**Pneumatic rotary actuator with fixture**

**Who and why**
- For builders of small assembly machines. One handler drops a part into a fixture, the unit turns it end for end, and the next handler lifts it out.
- We are a specialist maker selling through automation dealers. Buyers set up and service the unit themselves with hand tools.
- 200 a year. Mid-priced: reliability matters more than the last saving.

**The part carried**
- Up to 0.5 kg. It hangs by a 28 mm collar; the body below is 18.5 mm wide across two flats, 15 mm thick and up to 35 mm long.
- It must drop in freely, with at most 0.4 mm total play across its flats.
- A handler may push the fixture's holding faces with 20 N. These faces must be replaceable on the machine.

**Motion**
- 180° about a vertical axis, at up to 650°/s, one turn and return each second.
- Theoretical torque 1.6 N m at 6 bar and 2.7 N m at 10 bar.
- Each end adjustable by at least 15° inward and 5° outward, repeating within 0.2°.
- Buyers' own fixtures up to 0.07 kg m² may run slower, at 6 bar.

**Fitting in**
- At rest within 170 × 115 × 130 mm; the fixture turns within a 55 mm radius. Under 3 kg.
- Stands on a flat deck with one row of two M6 holes, 52.6 mm apart.
- Position adjustable by ±6 mm along that row and ±8 mm across it.
- Filtered air, 2 to 10 bar, through two 4 mm tubes on one side. Speed set at the unit.
- Buyers can add their own type 8 T-slot cylinder switches without dismantling anything.
- −10 to 60 °C, indoors, behind the machine's guard.

**Our shop**
- CNC mills and lathes, sheet-metal work, welding and assembly; suppliers for castings, profiles, mouldings, gears, heat treatment, grinding, coatings and catalogue parts.

---

**What really loads it**

The part itself is an easy load. I estimate the fixture and part at 0.001 kg m². At 650°/s (11.3 rad/s) that stores ½ × 0.001 × 11.3² = 0.06 J. The buyer's own 0.07 kg m² fixture is different: at 280°/s (4.9 rad/s) it stores 0.84 J. So the large fixture and the air thrust size the brakes and teeth, while the handler's 20 N sizes the fixture.

**Turning with air**

A vane drive is compact. With a 16 mm outer and 6 mm inner radius, it needs a vane about 24 mm wide for 1.6 N m at 6 bar. But its adjustable stops and brakes would have to be added outside, and a vane's corners are hard to seal. A piston with rack and pinion gives a straight stroke that a threaded stop and a catalogue absorber can meet head-on.

One piston on a 6.8 mm pitch radius would need 241 N at 6 bar, hence a bore of about 23 mm, and its tooth force would fall on the pinion's bearings. Two opposed pistons of 16 mm give 2 × 120.6 N × 6.8 mm = 1.64 N m, and 2.73 N m at 10 bar. While both drive, their forces make a pure couple, and the barrel stays 30 mm high. I take two.

The pinion has 17 teeth of module 0.8, so 180° takes π × 6.8 = 21.4 mm of rack. An odd count sets two equal racks half a pitch apart, 1.26 mm, and the two stops are out of step by the same amount. The highest tooth load comes when the large fixture is braked: 121 N from the other piston plus 0.836 J / 4.7 mm = 178 N, together 299 N if the absorber brakes evenly. Over 12 mm of rack tooth that is 25 N/mm, or about 25 / (0.8 × 0.30) = 104 MPa at the root. The racks are hardened stainless 420 and the pinion is 42CrMo4, hardened at the teeth.

Hobbing asks that nothing beside the teeth stand above their root, yet the upper bearing needs a 17 mm journal. So the flange is a separate piece, pressed 0.03 mm onto a 10 mm stub and clocked by a flat. I estimate that the fit holds 4 N m at its loosest.

A 6803 bearing above and a 6800 below sit 23.5 mm apart. The handler's 20 N acts 63 mm above the upper one, which gives about 53 N below and 73 N above. Braking loads them more: one rack then holds with 299 N while the other still drives with 121 N, and on the pinion the two add up to 420 N. With the handler's push that makes at most about 280 N on either bearing, under static ratings of about 580 N (6800) and 930 N (6803). A picked shim and a circlip set the end play.

**Stopping without a knock**

Each end has an M14 × 1 sleeve in the port cap with a hydraulic absorber inside. The absorber brakes the last 4.7 mm, about 40°. Then the sleeve's nose stops the piston with 0.3 mm of absorber stroke in hand.

The energy per stop is:
- own fixture at 6 bar: 2 × 120.6 N × 4.7 mm = 1.13 J, plus 0.06 J
- own fixture at 10 bar: 1.89 J plus 0.06 J
- large fixture at 6 bar and 280°/s: 1.13 J plus 0.84 J

Only the first is surely under the absorber's 2 J. The others have under 3% in hand: 10 bar needs a stronger absorber or a measured lower thrust, the large fixture a lower speed. At one cycle a second the hourly figure is about 7 kJ against 12 kJ. The absorbers stand in the working air, so they must be the pressure-tight kind. A 5 mm striker on each rod spreads the blow on the aluminium piston head.

A sleeve goes 2.4 mm in for 20° less and 0.7 mm out for nearly 6° more. At the stop, air still drives the other rack and takes up the tooth play in one direction.

**Barrel, caps and air**

The two bores, two air ducts and two switch slots all run the full length, so the barrel is one extruded 6063 section, sawn, bored and reamed. At 200 a year that is about 19 m, and I buy several years' profile at once. Milling the undercut slots and deep-drilling the ducts in each barrel would cost more machine time every year.

The caps are milled from 6061. Cross drillings join each port to opposite ends of the two bores. Both M5 ports are on the front of the port cap, with bought meter-out elbows for 4 mm tube. Magnets in the rear piston work the buyer's switches, which slide in through recesses in the caps. The unit has no cables.

Acetal rings carry the racks, so steel never rubs the bore. Bought polyurethane cups seal the pistons.

**Setting it on the deck**

On a single plate, the drive's screws would come up from below, so its position across the row could be set only with the unit off the deck. I use two C45 plates. The base plate slides along the M6 row, ±7 mm. The adapter straddles a 79.8 mm wide land on it and slides across the row, ±9.7 mm, on two slot nuts. The deck screws lie 57 mm in front of the axis, outside the turning fixture, so a key reaches them from above.

**Carrying the part**

A one-piece fixture would mean cutting nearly half of a 97 × 33 × 54 mm block away and scrapping it when the holding faces wear. I split it into a C45 cradle, two hardened posts and two hardened tips, each tip held by one M2.5 screw. The two posts are identical, half a turn apart.

The tips face each other 18.8 mm apart, which leaves 0.3 mm in all across the 18.5 mm body. The collar rests on their tops, 41 mm above the cradle, so the 35 mm body hangs clear. The cradle's rounded ends keep the sweep to 48.5 mm.

**Building and servicing**

Each piston enters the barrel with only its trailing cup and is pushed through until its bare head stands out to take the other. Every cup therefore goes in heel first. Two 2.5 mm pins through the underside hold the racks in step while the shaft is lowered in; the adapter later covers one hole and all but a sliver of the other, which vents the gear chamber. Then come the lower bearing, shim and circlip, the caps, stops and valves. The adapter is screwed on from below, the drive is clamped to the base, and cradle, posts and tips follow from above. Tips, stops and valves come off with the unit in place.

**Check against the brief**

- Torque: met, 1.64 and 2.73 N m theoretical; friction takes some of it.
- 180° and end adjustment: met, 20° inward and 5.9° outward.
- 650°/s and 0.2° repeatability: to be tested.
- One cycle a second: the absorbers' hourly rating allows it; the time for each turn is to be tested.
- 0.07 kg m²: to be tested. At 280°/s and 6 bar the energy is 1.97 J of the 2 J allowed, so the limit must drop to about 250°/s, for 1.80 J, and the buyer must measure the speed when setting it. The absorber's maker must confirm its peak force and its braking from 30 mm/s.
- 0.5 kg part: met on strength; it loads each tip with about 2.5 N, some 3 MPa.
- 20 N push: met; the tip's free edge sees about 100 MPa, of 345 MPa for soft 420, and the upper post screw 54 N, of about 1 kN.
- Play: 0.3 mm nominal, to be tested. A tip can sit 0.6° askew, which shifts its edge by up to 0.1 mm. The post's nose behind it keeps two such tips from widening the play past about 0.33 mm, but they can cut it to under 0.2 mm, so each pair is to be gauged at assembly.
- Replaceable faces: met, one screw each.
- Size: met, 150.4 × 87.5 × 115.2 mm with a stop wound out, and about 103 mm deep with the drive slid fully back and an end set 20° inward. Sweep 48.5 mm: met.
- Mass: about 2.3 kg, an estimate, inside 3 kg.
- M6 row and position setting: met, ±7 and ±9.7 mm.
- Tubes and speed setting: met. Running at 2 bar, holding 10 bar, braking at 10 bar and leakage: to be tested.
- Switches: two type 8 slots take them from the ends; how cleanly the magnets work them, next to a steel rack, is to be tested.
- −10 to 60 °C: to be tested.
- Reliability: not shown; cups, absorbers and teeth need an endurance run.
- Cost: not costed; to be priced at 200 a year before release.

Weak spots:
- The barrel is only 0.9 mm thick between each mounting hole and the bores, though 10 bar puts only about 11 MPa on it.
- The deck screws hold the base along its front edge only; a 20 N push pulls them with about 450 N, of several kN.
- Nothing locks the fixture when the air is off. Whether the buyer needs it held is to be asked; that would take an added lock.
- Only friction stops the part from sliding along the tips' faces, so the handler must set it down on the axis. If the buyer's can't, the tips need side stops; he is still to be asked.
- The cradle passes 6.5 mm above the barrel and would pinch a finger, so the guard is essential. How hands stay clear during setting-up is still to be agreed with the buyer.

design.py (build123d, millimetres) builds the pieces and their assembly, and ends with product, the parts list, where each made piece names the folder of its shop programs. Its other words: bodies: what moves as one, the first standing still; joins: how the copies of a body hold; joints: a tree, each at 0 in the pose drawn; stops: copies that meet at the end of a range; couples: gears, screws, belts and cables; followers: pushed along until they touch; order: each copy with the way it comes from, and how far; show: about six seconds of the product at work; stands: false if it is held, hung or bolted down; mounted: what a wall, door or bench holds; yearly: how many are made in a year; spec: the ratings, loads, sizes and flows of such a product; drives: what moves each axis; tools: tool points with their payload. Part 1 of 2:

FILE: design.py
"""One-axis pneumatic swivel station: a twin-piston rack-and-pinion drive, size 16, 180 degrees, with a two-post nest."""
import math

from build123d import *


# Threads and holes
PITCH = {2.5: 0.45, 3: 0.5, 4: 0.7, 5: 0.8, 10: 1, 14: 1}
CLEAR = {2.5: 2.9, 3: 3.4, 4: 4.5, 5: 5.5}
HEAD = {2.5: (4.5, 2), 3: (5.5, 2.5), 4: (7, 3), 5: (8.5, 4)}  # ISO 4762: head, hexagon key
POINT = 140  # carbide drills
EDGE = 0.4  # chamfer on plates and mouths
LEAD = 0.3  # lead-in of small fits

# Base plate
PLATE_L = 92
PLATE_CORNER = 1
BASE_FRONT, BASE_REAR, BASE_T = -62.5, 11.5, 10
LEDGE_Z = 10.2
LAND_W, LAND_FRONT, LAND_Z = 79.8, -51, 14.5
FOOT_SLOT_X, FOOT_SLOT_Y, FOOT_SLOT_TRAVEL, FOOT_SLOT_W = 26.3, -57, 14, 6.6  # for the machine's M6 screws
CLAMP_X, CLAMP_Y = 26.5, -31
CLAMP_TRAVEL, CLAMP_SLOT_W = 27, 6.2
NUT_WAY_L, NUT_WAY_W, NUT_WAY_DEPTH, NUT_WAY_R = 38, 10.5, 6, 3.2  # takes DIN 508 nuts for slot 6
SLOT_NUT, SLOT_NUT_FOOT, SLOT_NUT_TONGUE, SLOT_NUT_H = 10, 4, 5.7, 8

# Adapter plate
ADAPTER_FRONT, ADAPTER_REAR, ADAPTER_T = -38, 12, 10.5
LIP_H, CHANNEL_W = 3.8, 80
M5_SINK_D, M5_SINK = 9.5, 5.3
SHAFT_ROOM_D, SHAFT_ROOM = 20, 2.5
CENTRING_D, CENTRING_SEAT, CENTRING_BORE, CENTRING_H, CENTRING_PLAY = 9, 2, 6.4, 3.8, 0.04

# Barrel
BARREL_L, BARREL_W, BARREL_H = 93, 50, 30
BEVEL_W, BEVEL_H = 2.5, 1
AXIS_Z = LAND_Z + ADAPTER_T + BARREL_H / 2
BORE, BORE_Y = 16, 11
BORE_LEAD, BORE_LEAD_ANGLE = 0.4, 30  # the cups enter heel first, on their own 14 degree backs
FLUTE_R, FLUTE_DEPTH, FLUTES, FLUTE_PITCH_TOP, FLUTE_PITCH_SIDE = 1.2, 0.3, 6, 2.7, 2.3
SENSOR_Z, SENSOR_NECK, SENSOR_LIP, SENSOR_W, SENSOR_DEPTH = 7.4, 5.1, 1.2, 6.5, 4.4  # type 8 sensor slots
PROFILE_R = 0.3
DUCT_Y, DUCT_Z, DUCT_D = -20.8, 8.2, 3  # air ducts to the blind cap
DUCT_RING, DUCT_RING_SEAT_D = 3.5, 5.7
BORE_RING, BORE_RING_SEAT_D = 16.5, 18.7
FACE_CORD, FACE_SEAT = 1, 0.78  # O-rings in faces
MOUNT_X, MOUNT_THREAD = 30, 12  # thread depths in the barrel
SPARE_Y, SPARE_THREAD, SPARE_DEPTH = 10.5, 4, 5.5
CAP_SCREW_Z, CAP_SCREW_NEAR, CAP_SCREW_THREAD, CAP_SCREW_DEPTH = 11.3, 6.5, 10, 12
CAP_SCREW_FAR = CAP_SCREW_NEAR - 2 * BORE_Y
PORT_SCREWS = [(s * y, s * CAP_SCREW_Z) for s in (1, -1) for y in (CAP_SCREW_NEAR, CAP_SCREW_FAR)]
BLIND_SCREWS = [(-y, z) for y, z in PORT_SCREWS]
UPPER_BEARING, LOWER_BEARING = (17, 26, 5), (10, 19, 5)  # 6803 and 6800
UPPER_Z, LOWER_Z = BARREL_H / 2 - UPPER_BEARING[2], -13.5
# Seats H7. The upper journal is ground to h6, and the pinion's stub swells it by 0.008, to j6; its bearing is pressed up to the flange's shoulder.
BEARING_SLIP, BEARING_ROOM = 0.01, 0.5  # the lower bearing slides on its journal, and a picked shim behind it sets the end play
UPPER_JOURNAL, LOWER_JOURNAL = UPPER_BEARING[0], LOWER_BEARING[0] - BEARING_SLIP
UPPER_SEAT_D, LOWER_SEAT_D = UPPER_BEARING[1], LOWER_BEARING[1]
RING_WALL, RING_GAP, SHIELD_RECESS = 1.25, 0.25, 0.3
CHAMBER_D, RELIEF_D, RELIEF = 16.2, 22, 0.5

# End caps
CAP_W, CAP_H, PORT_CAP_L, BLIND_CAP_L = 48.6, 28.4, 21, 9.5
RECESS_W, RECESS_DEPTH = 7.2, 3.8
POCKET_W, POCKET_DEPTH, CAP_CLEAR = 8, 4.5, 4.3
PILOT_D, PILOT_H = 15.85, 2
PORT_X, PORT_Z, PORT_THREAD, PORT_DEPTH = 5.8, 7, 4.6, 6  # M5 ports
PLUG_X, PLUG_BALL, PLUG_SEAT_D, PLUG_SEAT = 2.8, 3, 2.96, 2.2  # the ball stops on the step of its seat
CROSS_D, FEED_D, FEED_Z, LINK_D, OVERRUN = 2.8, 3, 5.6, 2, 0.3  # air drillings
SLEEVE_THREAD_DEPTH, SLEEVE_HOLE_DEPTH = 6.9, 10.4  # a sleeve has four turns in it at the least, good for 19 kN against the lock nut's 4
THREAD_RELIEF_D = 14.3  # takes the tap's lead, and the rear sleeve's end when it is screwed right in, 9.2 deep
CAP_EDGE = 0.2
NOSE_BORE, GLAND_D, GLAND_W, GLAND_X, GLAND_CORD = 9.1, 11.4, 2, 7.7, 1.5

# Rack and pinion
MODULE, TEETH, PRESSURE_ANGLE, BACKLASH = 0.8, 17, 20, 0.06
PITCH_R, TOOTH_PITCH = MODULE * TEETH / 2, math.pi * MODULE
TIP_R, ROOT_R = PITCH_R + MODULE, PITCH_R - 1.25 * MODULE
SWING = 180
STROKE = PITCH_R * math.radians(SWING)
# The teeth are centred on the bores and span the racks: at 10 bar they carry 17 N/mm, 70 MPa at the root and 530 MPa on the flank.
GEAR_W, TOOTH_LEAD = 13, 1
RACK_D, RACK_GAPS = 15.6, 15
RACK_LINE = BORE_Y - PITCH_R
GUIDE_FROM, GUIDE_TO, GUIDE_SEAT_D, GUIDE_D, GUIDE_PLAY = 20.2, 23, 14, 15.92, 0.06
SPIGOT_D, SPIGOT_TO, SPIGOT_PRESS, UNDERCUT_R = 5, 29, 0.03, 0.5  # air presses the heads onto the rack; the fit only holds them against the seals' drag
PISTON_END, HEAD_HOLE = 31.5, 6.5
MAGNET_D, MAGNET_BORE, MAGNET_T, MAGNET_PLAY = 12, 6, 3, 0.2
CUP_SEAT_D, CUP_FROM, CUP_GROOVE, CUP_H, CUP_LIP = 10, 4.2, 3, 2.55, 0.25
REAR_RACK_X = STROKE / 2
FRONT_RACK_X = -STROKE / 2 - TOOTH_PITCH / 2  # an odd pinion sets equal racks half a pitch apart
# Timing: two pins through the barrel's underside hold the racks square and in step while the pinion goes in with its dowel toward +X.
SETTING_D, SETTING_X, SETTING_DEPTH = 2.5, 5, 3
SETTING_HOLES = [(FRONT_RACK_X + SETTING_X, -BORE_Y), (REAR_RACK_X - SETTING_X, BORE_Y)]
STOPS = [(FRONT_RACK_X - PISTON_END, -BORE_Y), (REAR_RACK_X - STROKE - PISTON_END, BORE_Y)]

# Pinion shaft and flange
FLANGE_D, FLANGE_T, FLANGE_GAP, FLANGE_CIRCLE = 34, 6, 0.5, 25
FLANGE_TOP = BARREL_H / 2 + FLANGE_GAP + FLANGE_T
SHOULDER_D, NECK_D, SHAFT_BORE, END_PLAY = 19.5, 11.4, 6, 0.1
STUB_D, STUB_PRESS, STUB_SEAT, STUB_L = 10, 0.03, 8.5, 12.5  # pressed into the flange, where it holds 14 N m, and 4 at its loosest
FLAT_X, FLAT_PLAY, FLAT_L = 4, 0.05, 4.2  # a flat clocks the flange to the teeth and backs up the fit
FLAT_SOCKET_D, FLAT_SOCKET_R, REAM_STOCK, REAM_SHORT = 11.6, 1.7, 0.2, 0.5
SPIGOT_TOP_D, SPIGOT_TOP_H, SPIGOT_TOP_PLAY = 14, 1.5, 0.03
DOWEL_D, DOWEL_L, DOWEL_OUT, DOWEL_PRESS, DOWEL_HOLE_D, DOWEL_HOLE = 3, 8, 3, 0.02, 3.05, 4.5
SHIM_D, SHIM_T = 16, 0.5  # DIN 988
CLIP_GROOVE_D, CLIP_GROOVE_W, CLIP_T, CLIP_LAND = 9.6, 1.1, 1, 1  # DIN 471 10 x 1
CLIP_BACK, CLIP_LUG, CLIP_LUG_W, CLIP_GAP, CLIP_EYE = 1.8, 3.3, 3, 2.4, 1.5
CLIP_Z = LOWER_Z - SHIM_T - CLIP_T
SHAFT_END = LOWER_Z - SHIM_T - CLIP_GROOVE_W - CLIP_LAND

# Stops: a sleeve screwed 2.4 in takes 20 degrees off its end of the swing, and 0.7 out adds 6
SWING_LESS = 20
SLEEVE_D, SLEEVE_L, SLEEVE_THREAD, NOSE_D = 14, 32.5, 14, 9
ABSORBER_D, ABSORBER_SEAT, ABSORBER_TAP = 10, 12, 10.5
ABSORBER_RING, ABSORBER_RING_SEAT_D = 5.5, 7.6  # seals on the absorber's front face
ABSORBER_L, TAIL_D, TAIL_L, ABSORBER_FRONT = 29.8, 8.6, 10.5, 2.5
ROD_D, ROD_L, ROD_OUT, ROD_STROKE, ROD_RESERVE = 3, 20, 10, 5, 0.3
ROD_TRAVEL = ROD_STROKE - ROD_RESERVE
STRIKER_D, STRIKER_BORE, STRIKER_SEAT, STRIKER_PLAY = 5, 5.5, 4, 0.02  # a steel cap on the rod: the absorber's 425 N press the piston with 28 MPa
STRIKER_L = SLEEVE_L - ABSORBER_SEAT + ROD_TRAVEL - ROD_OUT + STRIKER_SEAT
SLEEVE_NUT_AF, SLEEVE_NUT_H, ABSORBER_NUT_AF, ABSORBER_NUT_H = 17, 4, 13, 3.5  # the absorber's nut, set with threadlocker, is the hexagon that turns the sleeve
SLEEVE_NUT_TURN, ABSORBER_NUT_TURN = (5, 22), (42, 14)

# Flow controls, for 4 mm tube
STUD_L, STUD_D, STUD_BORE, GASKET_D, GASKET_T = 3.2, 6, 2.4, 7.8, 0.7
BANJO_D, BANJO_TOP, ELBOW_Z = 9.8, 13, 8.7
ELBOW_NECK_D, SOCKET_D, SOCKET_FROM, SOCKET_TO, SOCKET_END = 7.6, 9.4, 6.4, 15, 17
TUBE_D, TUBE_STOP, COLLAR_D, COLLAR_T, COLLAR_STEM_D, COLLAR_STEM = 4, 6, 9, 1.5, 6, 4
VALVE_AF, VALVE_HEX_TOP, NEEDLE_D = 8, 16, 3
LOCK_RING_D, LOCK_RING_FROM, LOCK_RING_T = 8, 16.8, 2.3
KNOB_D, KNOB_FROM, KNOB_H, KNOB_PLAIN = 5, 20.7, 4, 1.2
ELBOW_DROOP = (31, 17)

# Cradle
CRADLE_Z = AXIS_Z + FLANGE_TOP
CRADLE_END, CRADLE_END_R, CRADLE_W, CRADLE_T, CRADLE_CORNER = 48.5, 35, 33, 12.5, 1
LUG_X, LUG_W, LUG_H, LUG_BEVEL, LUG_CORNER = 42.5, 16, 19.5, 4.6, 1
LUG_SCREWS, LUG_WALL, M3_SINK_D = (5.2, 15.2), 2.4, 6.5
CENTRE_HOLE_D, CENTRE_CHAMFER, SPIGOT_SEAT = 9, 0.6, 2
M4_SINK_D, M4_SINK = 8, 4.5
SIDE_HOLE_X, SIDE_HOLE_Z, SIDE_THREAD, SIDE_DEPTH = 8.5, 4, 3.2, 4
WAY_ANGLE, WAY_OFFSET, WAY_W, WAY_DEPTH = 45, 21.9, 6, 3.3  # the posts' tongues lie in these grooves
DECK_Z = CRADLE_Z + CRADLE_T

# Posts and finger tips, measured from the swivel axis and the cradle's deck
POST_NOSE, POST_W, POST_STEP, POST_H, POST_BEVEL, POST_NOSE_Y = 10.4, 31, 28.7, 37.6, 6.8, 1
BLOCK_Y, BLOCK_X, BLOCK_CORNER = -9.8, (26.9, 25.7), 0.5
PILLAR_X, PILLAR_Y, PILLAR_H = 19.5, 1.5, 35.4
TONGUE_W, TONGUE_H = 5.8, 3
KEYWAY_OFFSET, KEYWAY_W, KEYWAY_DEPTH = 10.6, 5, 3
MARK_Y, MARK_FROM, MARK_TO, MARK_W, MARK_DEPTH, MARK_R = 3.5, 27.6, 33, 6.6, 0.6, 0.55
MARK_HOLE_X, MARK_HOLE_D, MARK_HOLE = 29.1, 2, 3
MARK_STEM_W, MARK_STEM_DEPTH = 3, 0.4
POST_THREAD, POST_DRILL = 7.5, 9
TIP_H, TIP_Y, TIP_BEVEL, TIP_R_IN = 5.8, 8.1, 1, 1.6
PADDLE_T, PADDLE_W, PADDLE_H = 1, 10, 10.3
TIP_SCREW, TIP_SINK_D, TIP_SINK = (15.8, 4.8), 5, 2.7
TIP_THREAD, TIP_DRILL = 7, 8.5
TENON_X, TENON_W, TENON_H, TENON_PLAY, TENON_ROOM = 14.5, 4.4, 1.2, 0.05, 0.2  # a tenon on the pillar keeps the tip square within 0.6 degrees

UP = (Align.CENTER, Align.CENTER, Align.MIN)
DOWN = (Align.CENTER, Align.CENTER, Align.MAX)


def core(size):
    return round(size - PITCH[size], 2)


def half_section(points):
    """The (radius, z) outline of a round piece, for revolving about Z."""
    with BuildSketch(Plane.XZ) as section:
        with BuildLine():
            Polyline(*points, close=True)
        make_face()
    return section.sketch


def hole(*steps, mouth=0.0, angle=45, point=False):
    """Cuts a stepped hole of (diameter, depth) down from each current location."""
    r = steps[0][0] / 2
    points, top = [(0, 0)] + ([(r + mouth, 0)] if mouth else []), mouth / math.tan(math.radians(angle))
    for d, depth in steps:
        points += [(d / 2, -top), (d / 2, -depth)]
        top = depth
    points.append((0, -top - point * steps[-1][0] / 2 / math.tan(math.radians(POINT / 2))))
    with BuildPart() as tool:
        revolve(half_section(points), Axis.Z)
    add(tool.part, mode=Mode.SUBTRACT)


def facing(normal, *points):
    """Locations at these points, with z along the outward normal."""
    return Locations(*[Plane(p, z_dir=normal).location for p in points])


def pair(x):
    return [-x, x]


def plate_outline(front, rear):
    with BuildSketch() as outline:
        with Locations((0, (front + rear) / 2)):
            Rectangle(PLATE_L, rear - front)
        chamfer(outline.vertices(), PLATE_CORNER)
    return outline.sketch


def bevelled(width, height):
    """The drive's section: a rectangle with four flat bevels."""
    y, z = width / 2, height / 2
    half = [(y, BEVEL_H - z), (y, z - BEVEL_H), (y - BEVEL_W, z), (BEVEL_W - y, z)]
    return half + [(-a, -b) for a, b in half]


def make_base_plate():
    with BuildPart() as base:
        extrude(plate_outline(BASE_FRONT, BASE_REAR), LAND_Z)
        with Locations((0, LAND_FRONT, BASE_T)):
            Box(PLATE_L, LAND_FRONT - BASE_FRONT, LAND_Z, align=(Align.CENTER, Align.MAX, Align.MIN), mode=Mode.SUBTRACT)
        with Locations(*[(x, LAND_FRONT, LEDGE_Z) for x in pair((PLATE_L + LAND_W) / 4)]):
            Box((PLATE_L - LAND_W) / 2, BASE_REAR - LAND_FRONT, LAND_Z, align=(Align.CENTER, Align.MIN, Align.MIN), mode=Mode.SUBTRACT)
        chamfer(base.faces().sort_by(Axis.Z)[-1].edges() + base.faces().sort_by(Axis.Z)[0].edges(), EDGE)
        with BuildSketch():
            with Locations(*[(x, FOOT_SLOT_Y) for x in pair(FOOT_SLOT_X)]):
                SlotCenterToCenter(FOOT_SLOT_TRAVEL, FOOT_SLOT_W)
            with Locations(*[(x, CLAMP_Y) for x in pair(CLAMP_X)]):
                SlotCenterToCenter(CLAMP_TRAVEL, CLAMP_SLOT_W, rotation=90)
        extrude(amount=LAND_Z, mode=Mode.SUBTRACT)
        tops = [f for f in base.faces().filter_by(Plane.XY) if f.center().Z > BASE_T / 2]
        chamfer([e for f in tops for w in f.inner_wires() for e in w.edges()], EDGE)
        with BuildSketch():
            with Locations(*[(x, CLAMP_Y) for x in pair(CLAMP_X)]):
                RectangleRounded(NUT_WAY_W, NUT_WAY_L, NUT_WAY_R)
        extrude(amount=NUT_WAY_DEPTH, mode=Mode.SUBTRACT)
    return base.part


def make_adapter_plate():
    with BuildPart() as adapter:
        extrude(plate_outline(ADAPTER_FRONT, ADAPTER_REAR).moved(Pos(0, 0, -LIP_H)), LIP_H + ADAPTER_T)
        chamfer(adapter.faces().sort_by(Axis.Z)[-1].edges(), EDGE)
        Box(CHANNEL_W, 2 * PLATE_L, LIP_H, align=DOWN, mode=Mode.SUBTRACT)
        with Locations(*[(x, CLAMP_Y, ADAPTER_T) for x in pair(CLAMP_X)]):
            hole((M5_SINK_D, M5_SINK), (CLEAR[5], ADAPTER_T), mouth=EDGE)
        with Locations(*[(x, 0, ADAPTER_T) for x in pair(MOUNT_X)]):
            hole((CENTRING_D, CENTRING_SEAT), (CLEAR[5], ADAPTER_T), mouth=LEAD)
        with facing((0, 0, -1), *[(x, 0, 0) for x in pair(MOUNT_X)]):
            hole((M5_SINK_D, M5_SINK))
        with Locations((0, 0, ADAPTER_T)):
            hole((SHAFT_ROOM_D, SHAFT_ROOM))
    return adapter.part


def make_centring_sleeve():
    r, bore = (CENTRING_D - CENTRING_PLAY) / 2, CENTRING_BORE / 2
    with BuildPart() as sleeve:
        revolve(half_section([(bore, 0), (r - LEAD, 0), (r, LEAD), (r, CENTRING_H - LEAD), (r - LEAD, CENTRING_H), (bore, CENTRING_H)]), Axis.Z)
    return sleeve.part


def barrel_section(bore=BORE):
    """The extruded profile, as (y, z): two bores, two ducts, two sensor slots and the flutes."""
    rear = BARREL_W / 2
    with BuildSketch() as section:
        Polygon(*bevelled(BARREL_W, BARREL_H), align=None)
        with Locations(*[(rear, z) for z in pair(SENSOR_Z)]):
            Rectangle(SENSOR_DEPTH, SENSOR_NECK, align=(Align.MAX, Align.CENTER), mode=Mode.SUBTRACT)
        with Locations(*[(rear - SENSOR_LIP, z) for z in pair(SENSOR_Z)]):
            Rectangle(SENSOR_DEPTH - SENSOR_LIP, SENSOR_W, align=(Align.MAX, Align.CENTER), mode=Mode.SUBTRACT)
        fillet(section.vertices(), PROFILE_R)
        with Locations(*[(0, z) for z in pair(BARREL_H / 2 + FLUTE_R - FLUTE_DEPTH)]), GridLocations(FLUTE_PITCH_TOP, 0, FLUTES, 1):
            Circle(FLUTE_R, mode=Mode.SUBTRACT)
        with Locations((FLUTE_DEPTH - FLUTE_R - rear, 0)), GridLocations(0, FLUTE_PITCH_SIDE, 1, FLUTES):
            Circle(FLUTE_R, mode=Mode.SUBTRACT)
        with Locations(*[(y, 0) for y in pair(BORE_Y)]):
            Circle(bore / 2, mode=Mode.SUBTRACT)
        with Locations(*[(DUCT_Y, z) for z in pair(DUCT_Z)]):
            Circle(DUCT_D / 2, mode=Mode.SUBTRACT)
    return section.sketch


def make_barrel():
    end, top = BARREL_L / 2, BARREL_H / 2
    with BuildPart() as barrel:
        extrude(Plane.YZ * barrel_section(), end, both=True)
        for side, screws in ((-1, PORT_SCREWS), (1, BLIND_SCREWS)):
            with facing((side, 0, 0), *[(side * end, y, 0) for y in pair(BORE_Y)]):
                hole((BORE_RING_SEAT_D, FACE_SEAT))
            with facing((side, 0, 0), *[(side * end, DUCT_Y, z) for z in pair(DUCT_Z)]):
                hole((DUCT_RING_SEAT_D, FACE_SEAT))
            with facing((side, 0, 0), *[(side * (end - FACE_SEAT), y, 0) for y in pair(BORE_Y)]):
                hole((BORE, 1), mouth=BORE_LEAD, angle=BORE_LEAD_ANGLE)
            with facing((side, 0, 0), *[(side * end, y, z) for y, z in screws]):
                hole((4, CAP_SCREW_THREAD), (core(4), CAP_SCREW_DEPTH), point=True)
        with Locations((0, 0, top)):
            hole((UPPER_SEAT_D, top - UPPER_Z), (RELIEF_D, top - UPPER_Z + RELIEF), (CHAMBER_D, BARREL_H), mouth=EDGE)
        with facing((0, 0, -1), (0, 0, -top)):
            hole((LOWER_SEAT_D, top + LOWER_Z + LOWER_BEARING[2]), mouth=EDGE)
        for side in (1, -1):
            with facing((0, 0, side), *[(x, 0, side * top) for x in pair(MOUNT_X)]):
                hole((CENTRING_D, CENTRING_SEAT), (5, MOUNT_THREAD), (core(5), top), mouth=EDGE)
        with Locations((0, 0, top)), GridLocations(2 * MOUNT_X, 2 * SPARE_Y, 2, 2):
            hole((4, SPARE_THREAD), (core(4), SPARE_DEPTH), mouth=LEAD)
        with facing((0, 0, -1), *[(x, y, -top) for x, y in SETTING_HOLES]):
            hole((SETTING_D, top), mouth=LEAD)
    return barrel.part


def cap_blank(out, length, screws, cross_x):
    """What both caps share. The seat is x = 0 and the cap stands toward out. The upper duct and cross drilling
    serve the swing forward, the lower ones the swing back; each joins opposite ends of the two bores."""
    inward = (-out, 0, 0)
    with BuildPart() as cap:
        with BuildSketch(Plane.YZ):
            Polygon(*bevelled(CAP_W, CAP_H), align=None)
        extrude(amount=out * length)
        chamfer(cap.edges().group_by(Axis.X)[-1 if out > 0 else 0], CAP_EDGE)
        with BuildSketch(Plane.YZ):
            with Locations(*[(CAP_W / 2, z) for z in pair(SENSOR_Z)]):
                Rectangle(2 * RECESS_DEPTH, RECESS_W)  # the sensors slide in through these
        extrude(amount=out * length, mode=Mode.SUBTRACT)
        with BuildSketch(Plane.YZ):
            with Locations(*[(y, 0) for y in pair(BORE_Y)]):
                Circle(PILOT_D / 2)
        extrude(amount=-out * PILOT_H)
        chamfer(cap.edges().group_by(Axis.X)[0 if out > 0 else -1], LEAD)
        with BuildSketch(Plane.YZ.offset(out * length)):
            with Locations(*[(y, z + math.copysign(POCKET_W / 2, z)) for y, z in screws]):
                SlotCenterToCenter(POCKET_W, POCKET_W, rotation=90)
        extrude(amount=-out * POCKET_DEPTH, mode=Mode.SUBTRACT)
        with facing(inward, *[(0, y, z) for y, z in screws]):
            hole((CAP_CLEAR, length))
        with facing(inward, *[(0, DUCT_Y, z) for z in pair(DUCT_Z)]):
            hole((LINK_D, cross_x), point=True)
        for level in (1, -1):
            y = out * level * BORE_Y
            with facing(inward, (-out * PILOT_H, y, level * FEED_Z)):
                hole((FEED_D, PILOT_H + cross_x + OVERRUN), point=True)
            with facing((0, -1, 0), (out * cross_x, -CAP_W / 2, level * PORT_Z)):
                hole((CROSS_D, CAP_W / 2 + y + OVERRUN), point=True)
    return cap.part


def make_port_cap():
    with BuildPart() as cap:
        add(cap_blank(-1, PORT_CAP_L, PORT_SCREWS, PORT_X))
        with facing((-1, 0, 0), *[(-PORT_CAP_L, y, 0) for y in pair(BORE_Y)]):
            hole((SLEEVE_D, SLEEVE_THREAD_DEPTH), (THREAD_RELIEF_D, SLEEVE_HOLE_DEPTH), (NOSE_BORE, PORT_CAP_L + PILOT_H))
        with facing((-1, 0, 0), *[(-GLAND_X, y, 0) for y in pair(BORE_Y)]):
            Cylinder(GLAND_D / 2, GLAND_W, align=UP, mode=Mode.SUBTRACT)
        with facing((0, -1, 0), *[(-PORT_X, -CAP_W / 2, z) for z in pair(PORT_Z)]):
            hole((5, PORT_THREAD), (core(5), PORT_DEPTH), point=True)
    return cap.part


def make_blind_cap():
    with BuildPart() as cap:
        add(cap_blank(1, BLIND_CAP_L, BLIND_SCREWS, PLUG_X))
        with facing((0, -1, 0), *[(PLUG_X, -CAP_W / 2, z) for z in pair(PORT_Z)]):
            hole((PLUG_SEAT_D, PLUG_SEAT), mouth=LEAD)
    return cap.part


def pinion_section():
    """Involute teeth, the first one on +X."""
    angle = math.radians(PRESSURE_ANGLE)
    base_r = PITCH_R * math.cos(angle)
    at_base = (TOOTH_PITCH - BACKLASH) / (4 * PITCH_R) + math.tan(angle) - angle
    rolls = [math.sqrt((TIP_R / base_r) ** 2 - 1) * k / 5 for k in range(6)]
    flank = [(base_r * math.hypot(1, t), at_base - t + math.atan(t)) for t in rolls]
    step = 2 * math.pi / TEETH
    at = lambda r, a: (r * math.cos(a), r * math.sin(a))
    with BuildSketch() as section:
        with BuildLine():
            for middle in (k * step for k in range(TEETH)):
                for side in (-1, 1):
                    Line(at(ROOT_R, middle + side * at_base), at(base_r, middle + side * at_base))
                    Spline(*[at(r, middle + side * a) for r, a in flank])
                ThreePointArc(*[at(TIP_R, middle + side * flank[-1][1]) for side in (-1, 0, 1)])
                ThreePointArc(*[at(ROOT_R, middle + a) for a in (at_base, step / 2, step - at_base)])
        make_face()
    return section.sketch


def make_pinion_shaft():
    """Nothing on it stands above the teeth's root, so the hob runs clear at both ends."""
    low, neck, stub = LOWER_JOURNAL / 2, NECK_D / 2, (STUB_D + STUB_PRESS) / 2
    step, top, half = LOWER_Z + LOWER_BEARING[2] + BEARING_ROOM, UPPER_Z + STUB_L, GEAR_W / 2
    with BuildPart() as shaft:
        extrude(pinion_section(), half, both=True)
        for side in (1, -1):  # the teeth's ends are chamfered to slide into mesh
            revolve(half_section([(neck, side * half), (2 * TIP_R - neck, side * half), (2 * TIP_R - neck, side * (half - 2 * TOOTH_LEAD))]), Axis.Z, mode=Mode.SUBTRACT)
        revolve(half_section([
            (0, SHAFT_END), (low - LEAD, SHAFT_END), (low, SHAFT_END + LEAD), (low, step), (neck - EDGE, step), (neck, step + EDGE), (neck, UPPER_Z),
            (stub, UPPER_Z), (stub, top - EDGE), (stub - EDGE, top), (0, top)]), Axis.Z)
        with Locations((0, 0, top)):
            hole((SHAFT_BORE, top - SHAFT_END))
        with Locations((FLAT_X, 0, top)):
            Box(STUB_D, STUB_D, FLAT_L, align=(Align.MIN, Align.CENTER, Align.MAX), mode=Mode.SUBTRACT)
        with BuildSketch(Plane.XZ):
            with Locations((FLAT_X, top)):
                RegularPolygon(LEAD, 4)
        extrude(amount=STUB_D / 2, both=True, mode=Mode.SUBTRACT)
        with BuildSketch(Plane.XY.offset(SHAFT_END + CLIP_LAND)):
            Circle(neck)
            Circle(CLIP_GROOVE_D / 2, mode=Mode.SUBTRACT)
        extrude(amount=CLIP_GROOVE_W, mode=Mode.SUBTRACT)
    return shaft.part


def flat_socket():
    """The opening in the flange's top that takes the flat of the pinion's stub."""
    with BuildSketch() as socket:
        Circle(FLAT_SOCKET_D / 2)
        with Locations((FLAT_X + FLAT_PLAY, 0)):
            Rectangle(FLAT_SOCKET_D, FLAT_SOCKET_D, align=(Align.MIN, Align.CENTER), mode=Mode.SUBTRACT)
        fillet(socket.vertices().group_by(Axis.X)[-1], FLAT_SOCKET_R)
    return socket.sketch


def make_flange():
    high, flange, spigot = UPPER_JOURNAL / 2, FLANGE_D / 2, (SPIGOT_TOP_D - SPIGOT_TOP_PLAY) / 2
    under, top = FLANGE_TOP - FLANGE_T, FLANGE_TOP + SPIGOT_TOP_H
    with BuildPart() as part:
        revolve(half_section([
            (0, UPPER_Z), (high - EDGE, UPPER_Z), (high, UPPER_Z + EDGE), (high, BARREL_H / 2), (SHOULDER_D / 2, BARREL_H / 2), (SHOULDER_D / 2, under),
            (flange - LEAD, under), (flange, under + LEAD), (flange, FLANGE_TOP - LEAD), (flange - LEAD, FLANGE_TOP),
            (spigot, FLANGE_TOP), (spigot, top - LEAD), (spigot - LEAD, top), (0, top)]), Axis.Z)
        with facing((0, 0, -1), (0, 0, UPPER_Z)):
            hole((STUB_D, STUB_SEAT), (STUB_D - REAM_STOCK, STUB_SEAT + REAM_SHORT), mouth=LEAD)
        extrude(flat_socket().moved(Pos(0, 0, top)), UPPER_Z + STUB_SEAT - top, mode=Mode.SUBTRACT)
        with Locations((0, 0, FLANGE_TOP)), PolarLocations(FLANGE_CIRCLE / 2, 4, 45):
            hole((4, FLANGE_T))
        with Locations((FLANGE_CIRCLE / 2, 0, FLANGE_TOP)):
            hole((DOWEL_D - DOWEL_PRESS, FLANGE_T))
    return part.part


def make_rack():
    """Along X, with its teeth toward +Y."""
    spigot = (SPIGOT_D + SPIGOT_PRESS) / 2
    end = [(RACK_D / 2, GUIDE_FROM), (GUIDE_SEAT_D / 2, GUIDE_FROM), (GUIDE_SEAT_D / 2, GUIDE_TO - LEAD), (GUIDE_SEAT_D / 2 - LEAD, GUIDE_TO),
           (spigot, GUIDE_TO), (spigot, SPIGOT_TO - EDGE), (spigot - EDGE, SPIGOT_TO), (0, SPIGOT_TO)]
    slope, half = math.tan(math.radians(PRESSURE_ANGLE)), (TOOTH_PITCH + BACKLASH) / 4
    gap = [(side * (half + rise * slope), RACK_LINE + rise) for side, rise in ((-1, -1.25 * MODULE), (1, -1.25 * MODULE), (1, MODULE), (-1, MODULE))]
    with BuildPart() as rack:
        with BuildSketch():
            Polygon(*[(-x, r) for r, x in reversed(end)], *[(x, r) for r, x in end], align=None)
            with Locations(*[(x, spigot + UNDERCUT_R / 2) for x in pair(GUIDE_TO + UNDERCUT_R)]):
                SlotCenterToCenter(UNDERCUT_R, 2 * UNDERCUT_R, rotation=90, mode=Mode.SUBTRACT)
        revolve(axis=Axis.X)
        with Locations((0, RACK_LINE + MODULE, 0)):
            Box(2 * GUIDE_FROM, RACK_D, RACK_D, align=(Align.CENTER, Align.MIN, Align.CENTER), mode=Mode.SUBTRACT)
        with BuildSketch():
            with GridLocations(TOOTH_PITCH, 0, RACK_GAPS, 1):
                Polygon(*gap, align=None)
        extrude(amount=RACK_D / 2, both=True, mode=Mode.SUBTRACT)
        with facing((0, 0, -1), (SETTING_X, 0, -RACK_D / 2)):
            hole((SETTING_D, SETTING_DEPTH), point=True)
    return rack.part


def make_piston_head():
    r, length, pocket = RACK_D / 2, PISTON_END - GUIDE_TO, MAGNET_T + MAGNET_PLAY
    with BuildPart() as head:
        revolve(half_section([(0, 0), (r, 0), (r, CUP_FROM), (CUP_SEAT_D / 2, CUP_FROM), (CUP_SEAT_D / 2, CUP_FROM + CUP_GROOVE),
                              (r, CUP_FROM + CUP_GROOVE), (r, length - EDGE), (r - EDGE, length), (0, length)]), Axis.Z)
        with facing((0, 0, -1), (0, 0, 0)):
            hole((MAGNET_D + MAGNET_PLAY, pocket), (SPIGOT_D, HEAD_HOLE))
    return head.part


def make_guide_ring():
    r, bore, width = GUIDE_D / 2, (GUIDE_SEAT_D + GUIDE_PLAY) / 2, GUIDE_TO - GUIDE_FROM - END_PLAY
    with BuildPart() as ring:
        revolve(half_section([(bore, 0), (r - LEAD, 0), (r, LEAD), (r, width - LEAD), (r - LEAD, width), (bore, width)]), Axis.Z)
    return ring.part


def make_piston_seal():
    """A U-cup before fitting: the heel on z = 0, the lips toward +z and proud of groove and bore."""
    inner, outer = CUP_SEAT_D / 2, BORE / 2
    middle, lip = (inner + outer) / 2, 0.8 * CUP_H
    with BuildPart() as seal:
        revolve(half_section([(inner, 0), (outer - CUP_LIP, 0), (outer + CUP_LIP, lip), (outer - CUP_LIP, CUP_H), (middle + 0.5, CUP_H),
                              (middle, CUP_H / 2), (middle - 0.5, CUP_H), (inner + CUP_LIP, CUP_H), (inner - CUP_LIP, lip)]), Axis.Z)
    return seal.part


def ring(bore, outside, width, edge=0.0):
    with BuildPart() as part:
        Cylinder(outside / 2, width, align=UP)
        if edge:
            chamfer(part.edges().filter_by(GeomType.CIRCLE), edge)
        Cylinder(bore / 2, width, align=UP, mode=Mode.SUBTRACT)
    return part.part


def make_ring_magnet():
    return ring(MAGNET_BORE, MAGNET_D, MAGNET_T, 0.2)


def make_shim():
    return ring(LOWER_BEARING[0], SHIM_D, SHIM_T)


def make_inner_ring(bore, outside, width):
    return ring(bore, bore + 2 * RING_WALL, width)


def make_outer_ring(bore, outside, width):
    with BuildPart() as outer:
        add(ring(bore + 2 * (RING_WALL + RING_GAP), outside, width, LEAD))
        with Locations((0, 0, 0), (0, 0, width - SHIELD_RECESS)):
            Cylinder(outside / 2 - RING_WALL, SHIELD_RECESS, align=UP, mode=Mode.SUBTRACT)
    return outer.part


def make_o_ring(bore, cord):
    with BuildPart() as o_ring:
        Torus((bore + cord) / 2, cord / 2)
    return o_ring.part


def make_circlip():
    inner, across = CLIP_GROOVE_D / 2, (CLIP_GAP + CLIP_LUG_W) / 2
    with BuildPart() as clip:
        with BuildSketch() as flat:
            with Locations((0, 0.2 * CLIP_BACK)):
                Circle(inner + 0.8 * CLIP_BACK)
            with Locations(*[(x, -0.6 * inner) for x in pair(across)]):
                Rectangle(CLIP_LUG_W, inner + CLIP_LUG, align=(Align.CENTER, Align.MAX))
            Circle(inner + CLIP_LUG, mode=Mode.INTERSECT)
            Circle(inner, mode=Mode.SUBTRACT)
            Rectangle(CLIP_GAP, inner + 2 * CLIP_LUG, align=(Align.CENTER, Align.MAX), mode=Mode.SUBTRACT)
            fillet(flat.vertices(), 0.15 * CLIP_BACK)
            with Locations(*[(x, -math.sqrt((inner + CLIP_LUG - CLIP_EYE) ** 2 - across**2)) for x in pair(across)]):
                Circle(CLIP_EYE / 2, mode=Mode.SUBTRACT)
        extrude(amount=CLIP_T)
    return clip.part


def make_stop_sleeve():
    """From its outer end at z = 0 to the nose that stops the piston."""
    r, nose, start = SLEEVE_D / 2, NOSE_D / 2, 0.7 * PITCH[SLEEVE_D]
    with BuildPart() as sleeve:
        revolve(half_section([(0, 0), (r - start, 0), (r, start), (r, SLEEVE_THREAD - start), (r - start, SLEEVE_THREAD), (nose, SLEEVE_THREAD),
                              (nose, SLEEVE_L - 1), (nose - EDGE, SLEEVE_L), (0, SLEEVE_L)]), Axis.Z)
        with facing((0, 0, -1), (0, 0, 0)):
            hole((ABSORBER_D, ABSORBER_TAP), (core(ABSORBER_D), ABSORBER_SEAT), (ABSORBER_RING_SEAT_D, ABSORBER_SEAT + FACE_SEAT), (STRIKER_BORE, SLEEVE_L))
    return sleeve.part


def nut_chamfer(af):
    """Radius of the corners, and the height of their 30 degree chamfer."""
    corner = af / 2 / math.cos(math.radians(30))
    return corner, (corner - af / 2 + 0.2) * math.tan(math.radians(30))


def hex_nut(size, af, height):
    corner, drop = nut_chamfer(af)
    with BuildPart() as nut:
        with BuildSketch():
            RegularPolygon(af / 2, 6, major_radius=False)
        extrude(amount=height)
        revolve(half_section([(size / 2, 0), (af / 2 - 0.2, 0), (corner, drop), (corner + 1, height / 2), (corner, height - drop),
                              (af / 2 - 0.2, height), (size / 2, height)]), Axis.Z, mode=Mode.INTERSECT)
    return nut.part


def make_sleeve_nut():
    return hex_nut(SLEEVE_D, SLEEVE_NUT_AF, SLEEVE_NUT_H)


def make_absorber_nut():
    return hex_nut(ABSORBER_D, ABSORBER_NUT_AF, ABSORBER_NUT_H)


def make_absorber():
    """Its seat is z = 0, the rod comes out toward +z."""
    r, tail, thread = ABSORBER_D / 2, TAIL_D / 2, TAIL_L - ABSORBER_L
    run = r - tail
    with BuildPart() as body:
        revolve(half_section([(0, LEAD - ABSORBER_L), (tail - 0.7, LEAD - ABSORBER_L), (tail - 0.7, -ABSORBER_L), (tail - LEAD, -ABSORBER_L), (tail, LEAD - ABSORBER_L),
                              (tail, thread), (r, thread + run), (r, -ABSORBER_FRONT - run), (tail, -ABSORBER_FRONT), (tail, 0), (0, 0)]), Axis.Z)
        hole((ROD_D + 0.06, ROD_L - ROD_OUT + ROD_STROKE))
    return body.part


def make_absorber_rod():
    with BuildPart() as rod:
        Cylinder(ROD_D / 2, ROD_L, align=DOWN)
        chamfer(rod.edges().sort_by(Axis.Z)[-1], LEAD)
    return rod.part


def make_striker():
    """The face that meets the piston is z = 0, the rod enters from below."""
    with BuildPart() as striker:
        Cylinder(STRIKER_D / 2, STRIKER_L, align=DOWN)
        chamfer(striker.edges().filter_by(GeomType.CIRCLE), LEAD)
        with facing((0, 0, -1), (0, 0, -STRIKER_L)):
            hole((ROD_D + STRIKER_PLAY, STRIKER_SEAT))
    return striker.part


def make_flow_control_stud():
    """Seats on z = 0. The hollow M5 stud with its gasket, hexagon and needle."""
    with BuildPart() as stud:
        revolve(half_section([(0, -STUD_L), (2, -STUD_L), (2.5, 0.5 - STUD_L), (2.5, 0), (GASKET_D / 2, 0), (GASKET_D / 2, GASKET_T), (STUD_D / 2, GASKET_T),
                              (STUD_D / 2, VALVE_HEX_TOP), (NEEDLE_D / 2, VALVE_HEX_TOP), (NEEDLE_D / 2, KNOB_FROM + KNOB_H / 2), (0, KNOB_FROM + KNOB_H / 2)]), Axis.Z)
        with Locations((0, 0, BANJO_TOP)):
            add(hex_nut(STUD_D, VALVE_AF, VALVE_HEX_TOP - BANJO_TOP))
        with facing((0, 0, -1), (0, 0, -STUD_L)):
            hole((STUD_BORE, STUD_L + ELBOW_Z + STUD_BORE / 2 + 0.3))
        with facing((1, 0, 0), (STUD_D / 2, 0, ELBOW_Z)):
            hole((STUD_BORE - 0.2, STUD_D / 2))
    return stud.part


def make_flow_control_body():
    r = SOCKET_D / 2
    with BuildPart() as body:
        with Locations((0, 0, GASKET_T)):
            Cylinder(BANJO_D / 2, BANJO_TOP - GASKET_T, align=UP)
        fillet(body.edges().filter_by(GeomType.CIRCLE), EDGE)
        with BuildSketch(Plane.XY.offset(ELBOW_Z)):
            Polygon((0, 0), (SOCKET_TO, 0), (SOCKET_TO, r), (SOCKET_FROM + 0.6, r), (SOCKET_FROM, r - 0.6), (SOCKET_FROM - 0.4, ELBOW_NECK_D / 2), (0, ELBOW_NECK_D / 2), align=None)
        revolve(axis=Axis((0, 0, ELBOW_Z), (1, 0, 0)))
        Cylinder(STUD_D / 2, BANJO_TOP, align=UP, mode=Mode.SUBTRACT)
        with facing((1, 0, 0), (SOCKET_TO, 0, ELBOW_Z)):
            hole((COLLAR_STEM_D, COLLAR_STEM), (TUBE_D, SOCKET_TO - TUBE_STOP), (STUD_BORE, SOCKET_TO))
    return body.part


def make_flow_control_collar():
    r, under = COLLAR_D / 2, SOCKET_END - SOCKET_TO - COLLAR_T
    with BuildPart() as collar:
        revolve(half_section([(TUBE_D / 2, -COLLAR_STEM), (COLLAR_STEM_D / 2, -COLLAR_STEM), (COLLAR_STEM_D / 2, under), (r, under), (r, under + COLLAR_T - EDGE),
                              (r - EDGE, under + COLLAR_T), (TUBE_D / 2 + LEAD, under + COLLAR_T), (TUBE_D / 2, under + COLLAR_T - LEAD)]), Axis.Z)
    return collar.part


def ribbed(d, height, ribs, rib, plain=0.0):
    with BuildPart() as part:
        Cylinder(d / 2, height, align=UP)
        chamfer(part.edges().filter_by(GeomType.CIRCLE), EDGE)
        with Locations((0, 0, plain)), PolarLocations(d / 2, ribs, 5):
            Cylinder(rib / 2, height, align=UP, mode=Mode.SUBTRACT)
    return part.part


def make_flow_control_lock_ring():
    with BuildPart() as lock:
        add(ribbed(LOCK_RING_D, LOCK_RING_T, 24, 0.5))
        Cylinder(NEEDLE_D / 2, LOCK_RING_T, align=UP, mode=Mode.SUBTRACT)
    return lock.part


def make_flow_control_knob():
    with BuildPart() as knob:
        add(ribbed(KNOB_D, KNOB_H, 14, 0.5, KNOB_PLAIN))
        Cylinder(NEEDLE_D / 2, KNOB_H / 2, align=UP, mode=Mode.SUBTRACT)
    return knob.part


def make_plug_ball():
    with BuildPart() as ball:
        Sphere(PLUG_BALL / 2)
    return ball.part


def make_dowel():
    with BuildPart() as pin:
        Cylinder(DOWEL_D / 2, DOWEL_L, align=UP)
        chamfer(pin.edges().filter_by(GeomType.CIRCLE), LEAD)
    return pin.part


def make_slot_nut():
    """Its shoulders lie on z = 0, the slot runs along Y."""
    with BuildPart() as nut:
        Box(SLOT_NUT, SLOT_NUT, SLOT_NUT_FOOT, align=DOWN)
        chamfer(nut.edges().group_by(Axis.Z)[0].filter_by(Axis.Y), 1)
        Box(SLOT_NUT_TONGUE, SLOT_NUT, SLOT_NUT_H - SLOT_NUT_FOOT, align=UP)
        Cylinder(2.5, 2 * SLOT_NUT_H, mode=Mode.SUBTRACT)
    return nut.part


def make_cap_screw(size, length):
    head, key = HEAD[size]
    with BuildPart() as screw:
        revolve(half_section([(0, -length), (0.38 * size, -length), (size / 2, 0.12 * size - length), (size / 2, 0), (head / 2, 0),
                              (head / 2, 0.9 * size), (head / 2 - 0.1 * size, size), (0, size)]), Axis.Z)
        with BuildSketch(Plane.XY.offset(size)):
            RegularPolygon(key / 2, 6, major_radius=False)
        extrude(amount=-0.55 * size, mode=Mode.SUBTRACT)
    return screw.part


def cradle_plan():
    with BuildSketch() as plan:
        SlotOverall(2 * CRADLE_END, 2 * CRADLE_END_R)
        Rectangle(4 * CRADLE_END, CRADLE_W, mode=Mode.INTERSECT)
        chamfer([v for v in plan.vertices() if abs(v.Y) > LUG_W / 2], CRADLE_CORNER)
    return plan.sketch


def lug_corners():
    """The lug on +X, before the cradle's round end trims it."""
    y, beyond = LUG_W / 2, CRADLE_END + 1
    return [(LUG_X + LUG_CORNER, -y), (beyond, -y), (beyond, y), (LUG_X + LUG_BEVEL, y), (LUG_X, y - LUG_BEVEL), (LUG_X, LUG_CORNER - y)]


def make_cradle():
    with BuildPart() as cradle:
        extrude(cradle_plan(), CRADLE_T)
        chamfer(cradle.edges().group_by(Axis.Z)[0] + cradle.edges().group_by(Axis.Z)[-1].filter_by(Axis.X), EDGE)
        with BuildSketch(Plane.XY.offset(CRADLE_T)):
            with PolarLocations(0, 2):
                Polygon(*lug_corners(), align=None)
            add(cradle_plan(), mode=Mode.INTERSECT)
        extrude(amount=LUG_H)
        with Locations((0, 0, CRADLE_T)):
            with PolarLocations(WAY_OFFSET, 2, WAY_ANGLE):
                Box(WAY_W, 2 * CRADLE_END, WAY_DEPTH, align=DOWN, mode=Mode.SUBTRACT)
            with PolarLocations(FLANGE_CIRCLE / 2, 4, 45):
                hole((M4_SINK_D, M4_SINK), (CLEAR[4], CRADLE_T), mouth=LEAD)
            hole((CENTRE_HOLE_D, CRADLE_T), mouth=CENTRE_CHAMFER)
        with facing((0, 0, -1), (0, 0, 0)):
            hole((SPIGOT_TOP_D, SPIGOT_SEAT), mouth=LEAD)
        with facing((0, 0, -1), (FLANGE_CIRCLE / 2, 0, 0)):
            hole((DOWEL_HOLE_D, DOWEL_HOLE), mouth=LEAD, point=True)
        with facing((0, -1, 0), *[(x, -CRADLE_W / 2, SIDE_HOLE_Z) for x in pair(SIDE_HOLE_X)]):
            hole((3, SIDE_THREAD), (core(3), SIDE_DEPTH), mouth=0.2, point=True)
        for side in (1, -1):
            with facing((side, 0, 0), *[(side * CRADLE_END, 0, CRADLE_T + z) for z in LUG_SCREWS]):
                hole((M3_SINK_D, CRADLE_END - LUG_X - LUG_WALL), (CLEAR[3], CRADLE_END - LUG_X), mouth=LEAD)
    return cradle.part


def post_plans():
    """Outlines of the post on +X: its body, the block at the lug and the pillar under the finger tip."""
    y = POST_W / 2
    heel = [(LUG_X, y - POST_BEVEL), (LUG_X - POST_BEVEL, y)]
    wedge = [(PILLAR_X, y), (POST_NOSE, y - PILLAR_X + POST_NOSE)]
    body = [*heel, *wedge, (POST_NOSE, POST_NOSE_Y), (POST_NOSE + POST_NOSE_Y + y, -y), (LUG_X, -y)]
    (front, rear), c = BLOCK_X, BLOCK_CORNER
    block = [*heel, (rear + c, y), (rear, y - c), (front, BLOCK_Y + c), (front + c, BLOCK_Y), (LUG_X - c, BLOCK_Y), (LUG_X, BLOCK_Y + c)]
    pillar = [*wedge, (POST_NOSE, PILLAR_Y), (PILLAR_X, PILLAR_Y)]
    return body, block, pillar


def mark_corners():
    return [(MARK_FROM, MARK_Y - MARK_W / 2), (MARK_TO, MARK_Y), (MARK_FROM, MARK_Y + MARK_W / 2)]


def tenon_plan(nose, width):
    """Round about x = nose, and straight from there to the pillar's back."""
    with BuildSketch() as plan:
        with Locations((nose, TIP_SCREW[1])):
            Circle(width / 2)
            Rectangle(PILLAR_X - nose, width, align=(Align.MIN, Align.CENTER))
    return plan.sketch

def make_post():
    body, block, pillar = post_plans()
    with BuildPart() as post:
        for plan, height in ((body, POST_STEP), (block, POST_H), (pillar, PILLAR_H)):
            with BuildSketch():
                Polygon(*plan, align=None)
            extrude(amount=height)
        chamfer(post.faces().sort_by(Axis.Z)[-1].edges(), LEAD)
        chamfer([e for e in post.edges().filter_by_position(Axis.Z, PILLAR_H, PILLAR_H) if POST_NOSE + 1 < e.center().X < PILLAR_X - 1], LEAD)
        extrude(tenon_plan(TENON_X + TENON_ROOM, TENON_W - TENON_PLAY).moved(Pos(0, 0, PILLAR_H)), TENON_H)
        chamfer([e for e in post.edges().filter_by_position(Axis.Z, PILLAR_H + TENON_H, PILLAR_H + TENON_H) if e.center().X < PILLAR_X - 1], EDGE)
        with BuildSketch():
            with PolarLocations(WAY_OFFSET, 1, WAY_ANGLE):
                Rectangle(TONGUE_W, 2 * CRADLE_END)
            Polygon(*body, align=None, mode=Mode.INTERSECT)
        extrude(amount=-TONGUE_H)
        with Locations((0, 0, KEYWAY_DEPTH)), PolarLocations(KEYWAY_OFFSET, 1, WAY_ANGLE - 90):
            Box(KEYWAY_W, 2 * CRADLE_END, KEYWAY_DEPTH + TONGUE_H, align=DOWN, mode=Mode.SUBTRACT)
        with BuildSketch(Plane.XY.offset(POST_H)) as mark:
            Polygon(*mark_corners(), align=None)
            fillet(mark.vertices(), MARK_R)  # round corners
        extrude(amount=-MARK_DEPTH, mode=Mode.SUBTRACT)
        with BuildSketch(Plane.XY.offset(POST_H)):
            with Locations((MARK_HOLE_X, MARK_Y)):
                Rectangle(MARK_HOLE_X - min(BLOCK_X), MARK_STEM_W, align=(Align.MAX, Align.CENTER))
        extrude(amount=-MARK_STEM_DEPTH, mode=Mode.SUBTRACT)
        with Locations((MARK_HOLE_X, MARK_Y, POST_H)):
            hole((MARK_HOLE_D, MARK_HOLE), point=True)
        with Locations((*TIP_SCREW, PILLAR_H + TENON_H)):
            hole((2.5, TIP_THREAD), (core(2.5), TIP_DRILL), point=True)
        with facing((1, 0, 0), *[(LUG_X, 0, z) for z in LUG_SCREWS]):
            hole((3, POST_THREAD), (core(3), POST_DRILL), point=True)
    return post.part


def tip_corners():
    """The finger tip from above: its block, and the paddle on the side toward the axis."""
    y, face = PADDLE_W / 2, POST_NOSE - PADDLE_T
    return [(PILLAR_X, PILLAR_Y), (PILLAR_X, TIP_Y), (POST_NOSE + TIP_Y - y, TIP_Y), (POST_NOSE, y), (face, y), (face, -y), (POST_NOSE, -y), (POST_NOSE, PILLAR_Y)]


def tip_plan():
    with BuildSketch() as plan:
        Polygon(*tip_corners(), align=None)
        fillet([v for v in plan.vertices() if abs(v.X - POST_NOSE) < 0.01 and v.Y > 0], TIP_R_IN)
    return plan.sketch


def make_finger_tip():
    """Seats on z = 0, with its groove over the post's tenon and its paddle against the post's nose."""
    with BuildPart() as tip:
        extrude(tip_plan().moved(Pos(0, 0, TIP_H)), -PADDLE_H)
        with Locations((POST_NOSE, 0, 0)):
            Box(PILLAR_X, POST_W, PADDLE_H, align=(Align.MIN, Align.CENTER, Align.MAX), mode=Mode.SUBTRACT)
        chamfer(tip.edges().group_by(Axis.Z)[-1].sort_by(Axis.X)[-1], TIP_BEVEL)
        extrude(tenon_plan(TENON_X, TENON_W), TENON_H + TENON_ROOM, mode=Mode.SUBTRACT)
        with Locations((*TIP_SCREW, TIP_H)):
            hole((TIP_SINK_D, TIP_SINK), (CLEAR[2.5], TIP_H))
    return tip.part


def along_x(x, y, z=0, way=1, turn=0):
    """A round piece with its axis along X (or against it), z above the bores' level."""
    return Location((x, y, AXIS_Z + z)) * Rot(turn, 0, 0) * Rot(0, 90 * way, 0)


def piston_ends(s, racks=((FRONT_RACK_X, -BORE_Y), (REAR_RACK_X, BORE_Y))):
    return [along_x(x + way * s, y, way=way) for x, y in racks for way in (-1, 1)]


PORT_FACE, BLIND_FACE = -BARREL_L / 2 - PORT_CAP_L, BARREL_L / 2 + BLIND_CAP_L
SIDES = [Rot(0, 0, 180), Rot(0, 0, 0)]
VALVES = [Location((-BARREL_L / 2 - PORT_X, -CAP_W / 2, AXIS_Z + z)) * Rot(90, 0, 0) * Rot(0, 0, 180 + droop) for z, droop in zip((PORT_Z, -PORT_Z), ELBOW_DROOP)]
SEATS = [(x - SLEEVE_L + ABSORBER_SEAT, y) for x, y in STOPS]
STRIKERS = [(x + out, y) for (x, y), out in zip(STOPS, (0, ROD_TRAVEL))]

if __name__ == "__main__":
    centring_sleeve, slot_nut, plug_ball = make_centring_sleeve(), make_slot_nut(), make_plug_ball()
    rack, piston_head, guide_ring, piston_seal, ring_magnet = make_rack(), make_piston_head(), make_guide_ring(), make_piston_seal(), make_ring_magnet()
    stop_sleeve, sleeve_nut, absorber, absorber_rod, absorber_nut = make_stop_sleeve(), make_sleeve_nut(), make_absorber(), make_absorber_rod(), make_absorber_nut()
    stud, valve_body, collar = make_flow_control_stud(), make_flow_control_body(), make_flow_control_collar()
    lock_ring, knob, post, finger_tip = make_flow_control_lock_ring(), make_flow_control_knob(), make_post(), make_finger_tip()
    bore_ring, duct_ring, absorber_ring = (make_o_ring(bore, FACE_CORD) for bore in (BORE_RING, DUCT_RING, ABSORBER_RING))
    sleeve_ring, striker = make_o_ring(NOSE_D, GLAND_CORD), make_striker()
    m5x16, m4x25, m4x12, m3x8, m2_5x8 = (make_cap_screw(*size) for size in ((5, 16), (4, 25), (4, 12), (3, 8), (2.5, 8)))
    assembly = Compound(children=[
        Location((0, 0, 0)) * make_base_plate(),  # Base plate-1
        Location((0, 0, LAND_Z)) * make_adapter_plate(),  # Adapter plate-1
        *[Location((x, CLAMP_Y, NUT_WAY_DEPTH)) * slot_nut for x in pair(CLAMP_X)],  # Slot nut
        *[Location((x, CLAMP_Y, LAND_Z + ADAPTER_T - M5_SINK)) * m5x16 for x in pair(CLAMP_X)],  # Clamp screw
        *[Location((x, 0, LAND_Z + ADAPTER_T - CENTRING_SEAT)) * centring_sleeve for x in pair(MOUNT_X)],  # Centring sleeve
        *[Location((x, 0, LAND_Z + M5_SINK), (180, 0, 0)) * m5x16 for x in pair(MOUNT_X)],  # Drive screw
        Location((0, 0, AXIS_Z)) * make_barrel(),  # Barrel-1
        Location((-BARREL_L / 2, 0, AXIS_Z)) * make_port_cap(),  # Port cap-1
        Location((BARREL_L / 2, 0, AXIS_Z)) * make_blind_cap(),  # Blind cap-1
        *[along_x(PORT_FACE + POCKET_DEPTH, y, z, -1) * m4x25 for y, z in PORT_SCREWS],  # Port cap screw
        *[along_x(BLIND_FACE - POCKET_DEPTH, y, z) * m4x12 for y, z in BLIND_SCREWS],  # Blind cap screw
        *[Location((BARREL_L / 2 + PLUG_X, PLUG_BALL / 2 + 0.1 - CAP_W / 2, AXIS_Z + z)) * plug_ball for z in pair(PORT_Z)],  # Plug ball
        *[along_x(x, y) * bore_ring for x in pair((BARREL_L - FACE_SEAT) / 2) for y in pair(BORE_Y)],  # Bore O-ring
        *[along_x(x, DUCT_Y, z) * duct_ring for x in pair((BARREL_L - FACE_SEAT) / 2) for z in pair(DUCT_Z)],  # Duct O-ring
        Location((FRONT_RACK_X, -BORE_Y, AXIS_Z)) * rack,  # Rack-1
        Location((REAR_RACK_X, BORE_Y, AXIS_Z), (0, 0, 180)) * rack,  # Rack-2
        *[place * guide_ring for place in piston_ends(GUIDE_FROM + END_PLAY / 2)],  # Guide ring
        *[place * piston_head for place in piston_ends(GUIDE_TO)],  # Piston head
        *[place * piston_seal for place in piston_ends(GUIDE_TO + CUP_FROM)],  # Piston seal
        *[place * ring_magnet for place in piston_ends(GUIDE_TO)[2:]],  # Ring magnet
        Location((0, 0, AXIS_Z)) * make_pinion_shaft(),  # Pinion shaft-1
        Location((0, 0, AXIS_Z)) * make_flange(),  # Flange-1
        Location((0, 0, AXIS_Z + UPPER_Z)) * make_inner_ring(*UPPER_BEARING),  # Upper bearing inner ring-1
        Location((0, 0, AXIS_Z + UPPER_Z)) * make_outer_ring(*UPPER_BEARING),  # Upper bearing outer ring-1
        Location((0, 0, AXIS_Z + LOWER_Z)) * make_inner_ring(*LOWER_BEARING),  # Lower bearing inner ring-1
        Location((0, 0, AXIS_Z + LOWER_Z)) * make_outer_ring(*LOWER_BEARING),  # Lower bearing outer ring-1
        Location((0, 0, AXIS_Z + LOWER_Z - SHIM_T)) * make_shim(),  # Shim-1
        Location((0, 0, AXIS_Z + CLIP_Z)) * make_circlip(),  # Circlip-1
        *[along_x(x - SLEEVE_L, y) * stop_sleeve for x, y in STOPS],  # Stop sleeve
        *[along_x(-BARREL_L / 2 - GLAND_X - GLAND_W / 2, y) * sleeve_ring for y in pair(BORE_Y)],  # Sleeve O-ring
        *[along_x(PORT_FACE - SLEEVE_NUT_H, y, turn=turn + 30) * sleeve_nut for y, turn in zip(pair(BORE_Y), SLEEVE_NUT_TURN)],  # Sleeve nut
        *[along_x(x, y) * absorber for x, y in SEATS],  # Shock absorber
        *[along_x(x - STRIKER_L + STRIKER_SEAT, y) * absorber_rod for x, y in STRIKERS],  # Absorber rod
        *[along_x(x, y) * striker for x, y in STRIKERS],  # Striker
        *[along_x(x + FACE_SEAT / 2, y) * absorber_ring for x, y in SEATS],  # Absorber O-ring
        *[along_x(x - SLEEVE_L - ABSORBER_NUT_H, y, turn=turn + 30) * absorber_nut for (x, y), turn in zip(STOPS, ABSORBER_NUT_TURN)],  # Absorber nut
        *[place * stud for place in VALVES],  # Flow control stud
        *[place * valve_body for place in VALVES],  # Flow control body
        *[place * Location((SOCKET_TO, 0, ELBOW_Z), (0, 90, 0)) * collar for place in VALVES],  # Flow control collar
        *[place * Location((0, 0, LOCK_RING_FROM)) * lock_ring for place in VALVES],  # Flow control lock ring
        *[place * Location((0, 0, KNOB_FROM)) * knob for place in VALVES],  # Flow control knob
        Location((FLANGE_CIRCLE / 2, 0, CRADLE_Z + DOWEL_OUT - DOWEL_L)) * make_dowel(),  # Dowel-1
        Location((0, 0, CRADLE_Z)) * make_cradle(),  # Cradle-1
        *[Rot(0, 0, 45 + 90 * k) * Location((FLANGE_CIRCLE / 2, 0, DECK_Z - M4_SINK)) * m4x12 for k in range(4)],  # Flange screw
        *[side * Location((0, 0, DECK_Z)) * post for side in SIDES],  # Post
        *[side * Location((LUG_X + LUG_WALL, 0, DECK_Z + z), (0, 90, 0)) * m3x8 for side in SIDES for z in LUG_SCREWS],  # Post screw
        *[side * Location((0, 0, DECK_Z + PILLAR_H)) * finger_tip for side in SIDES],  # Finger tip
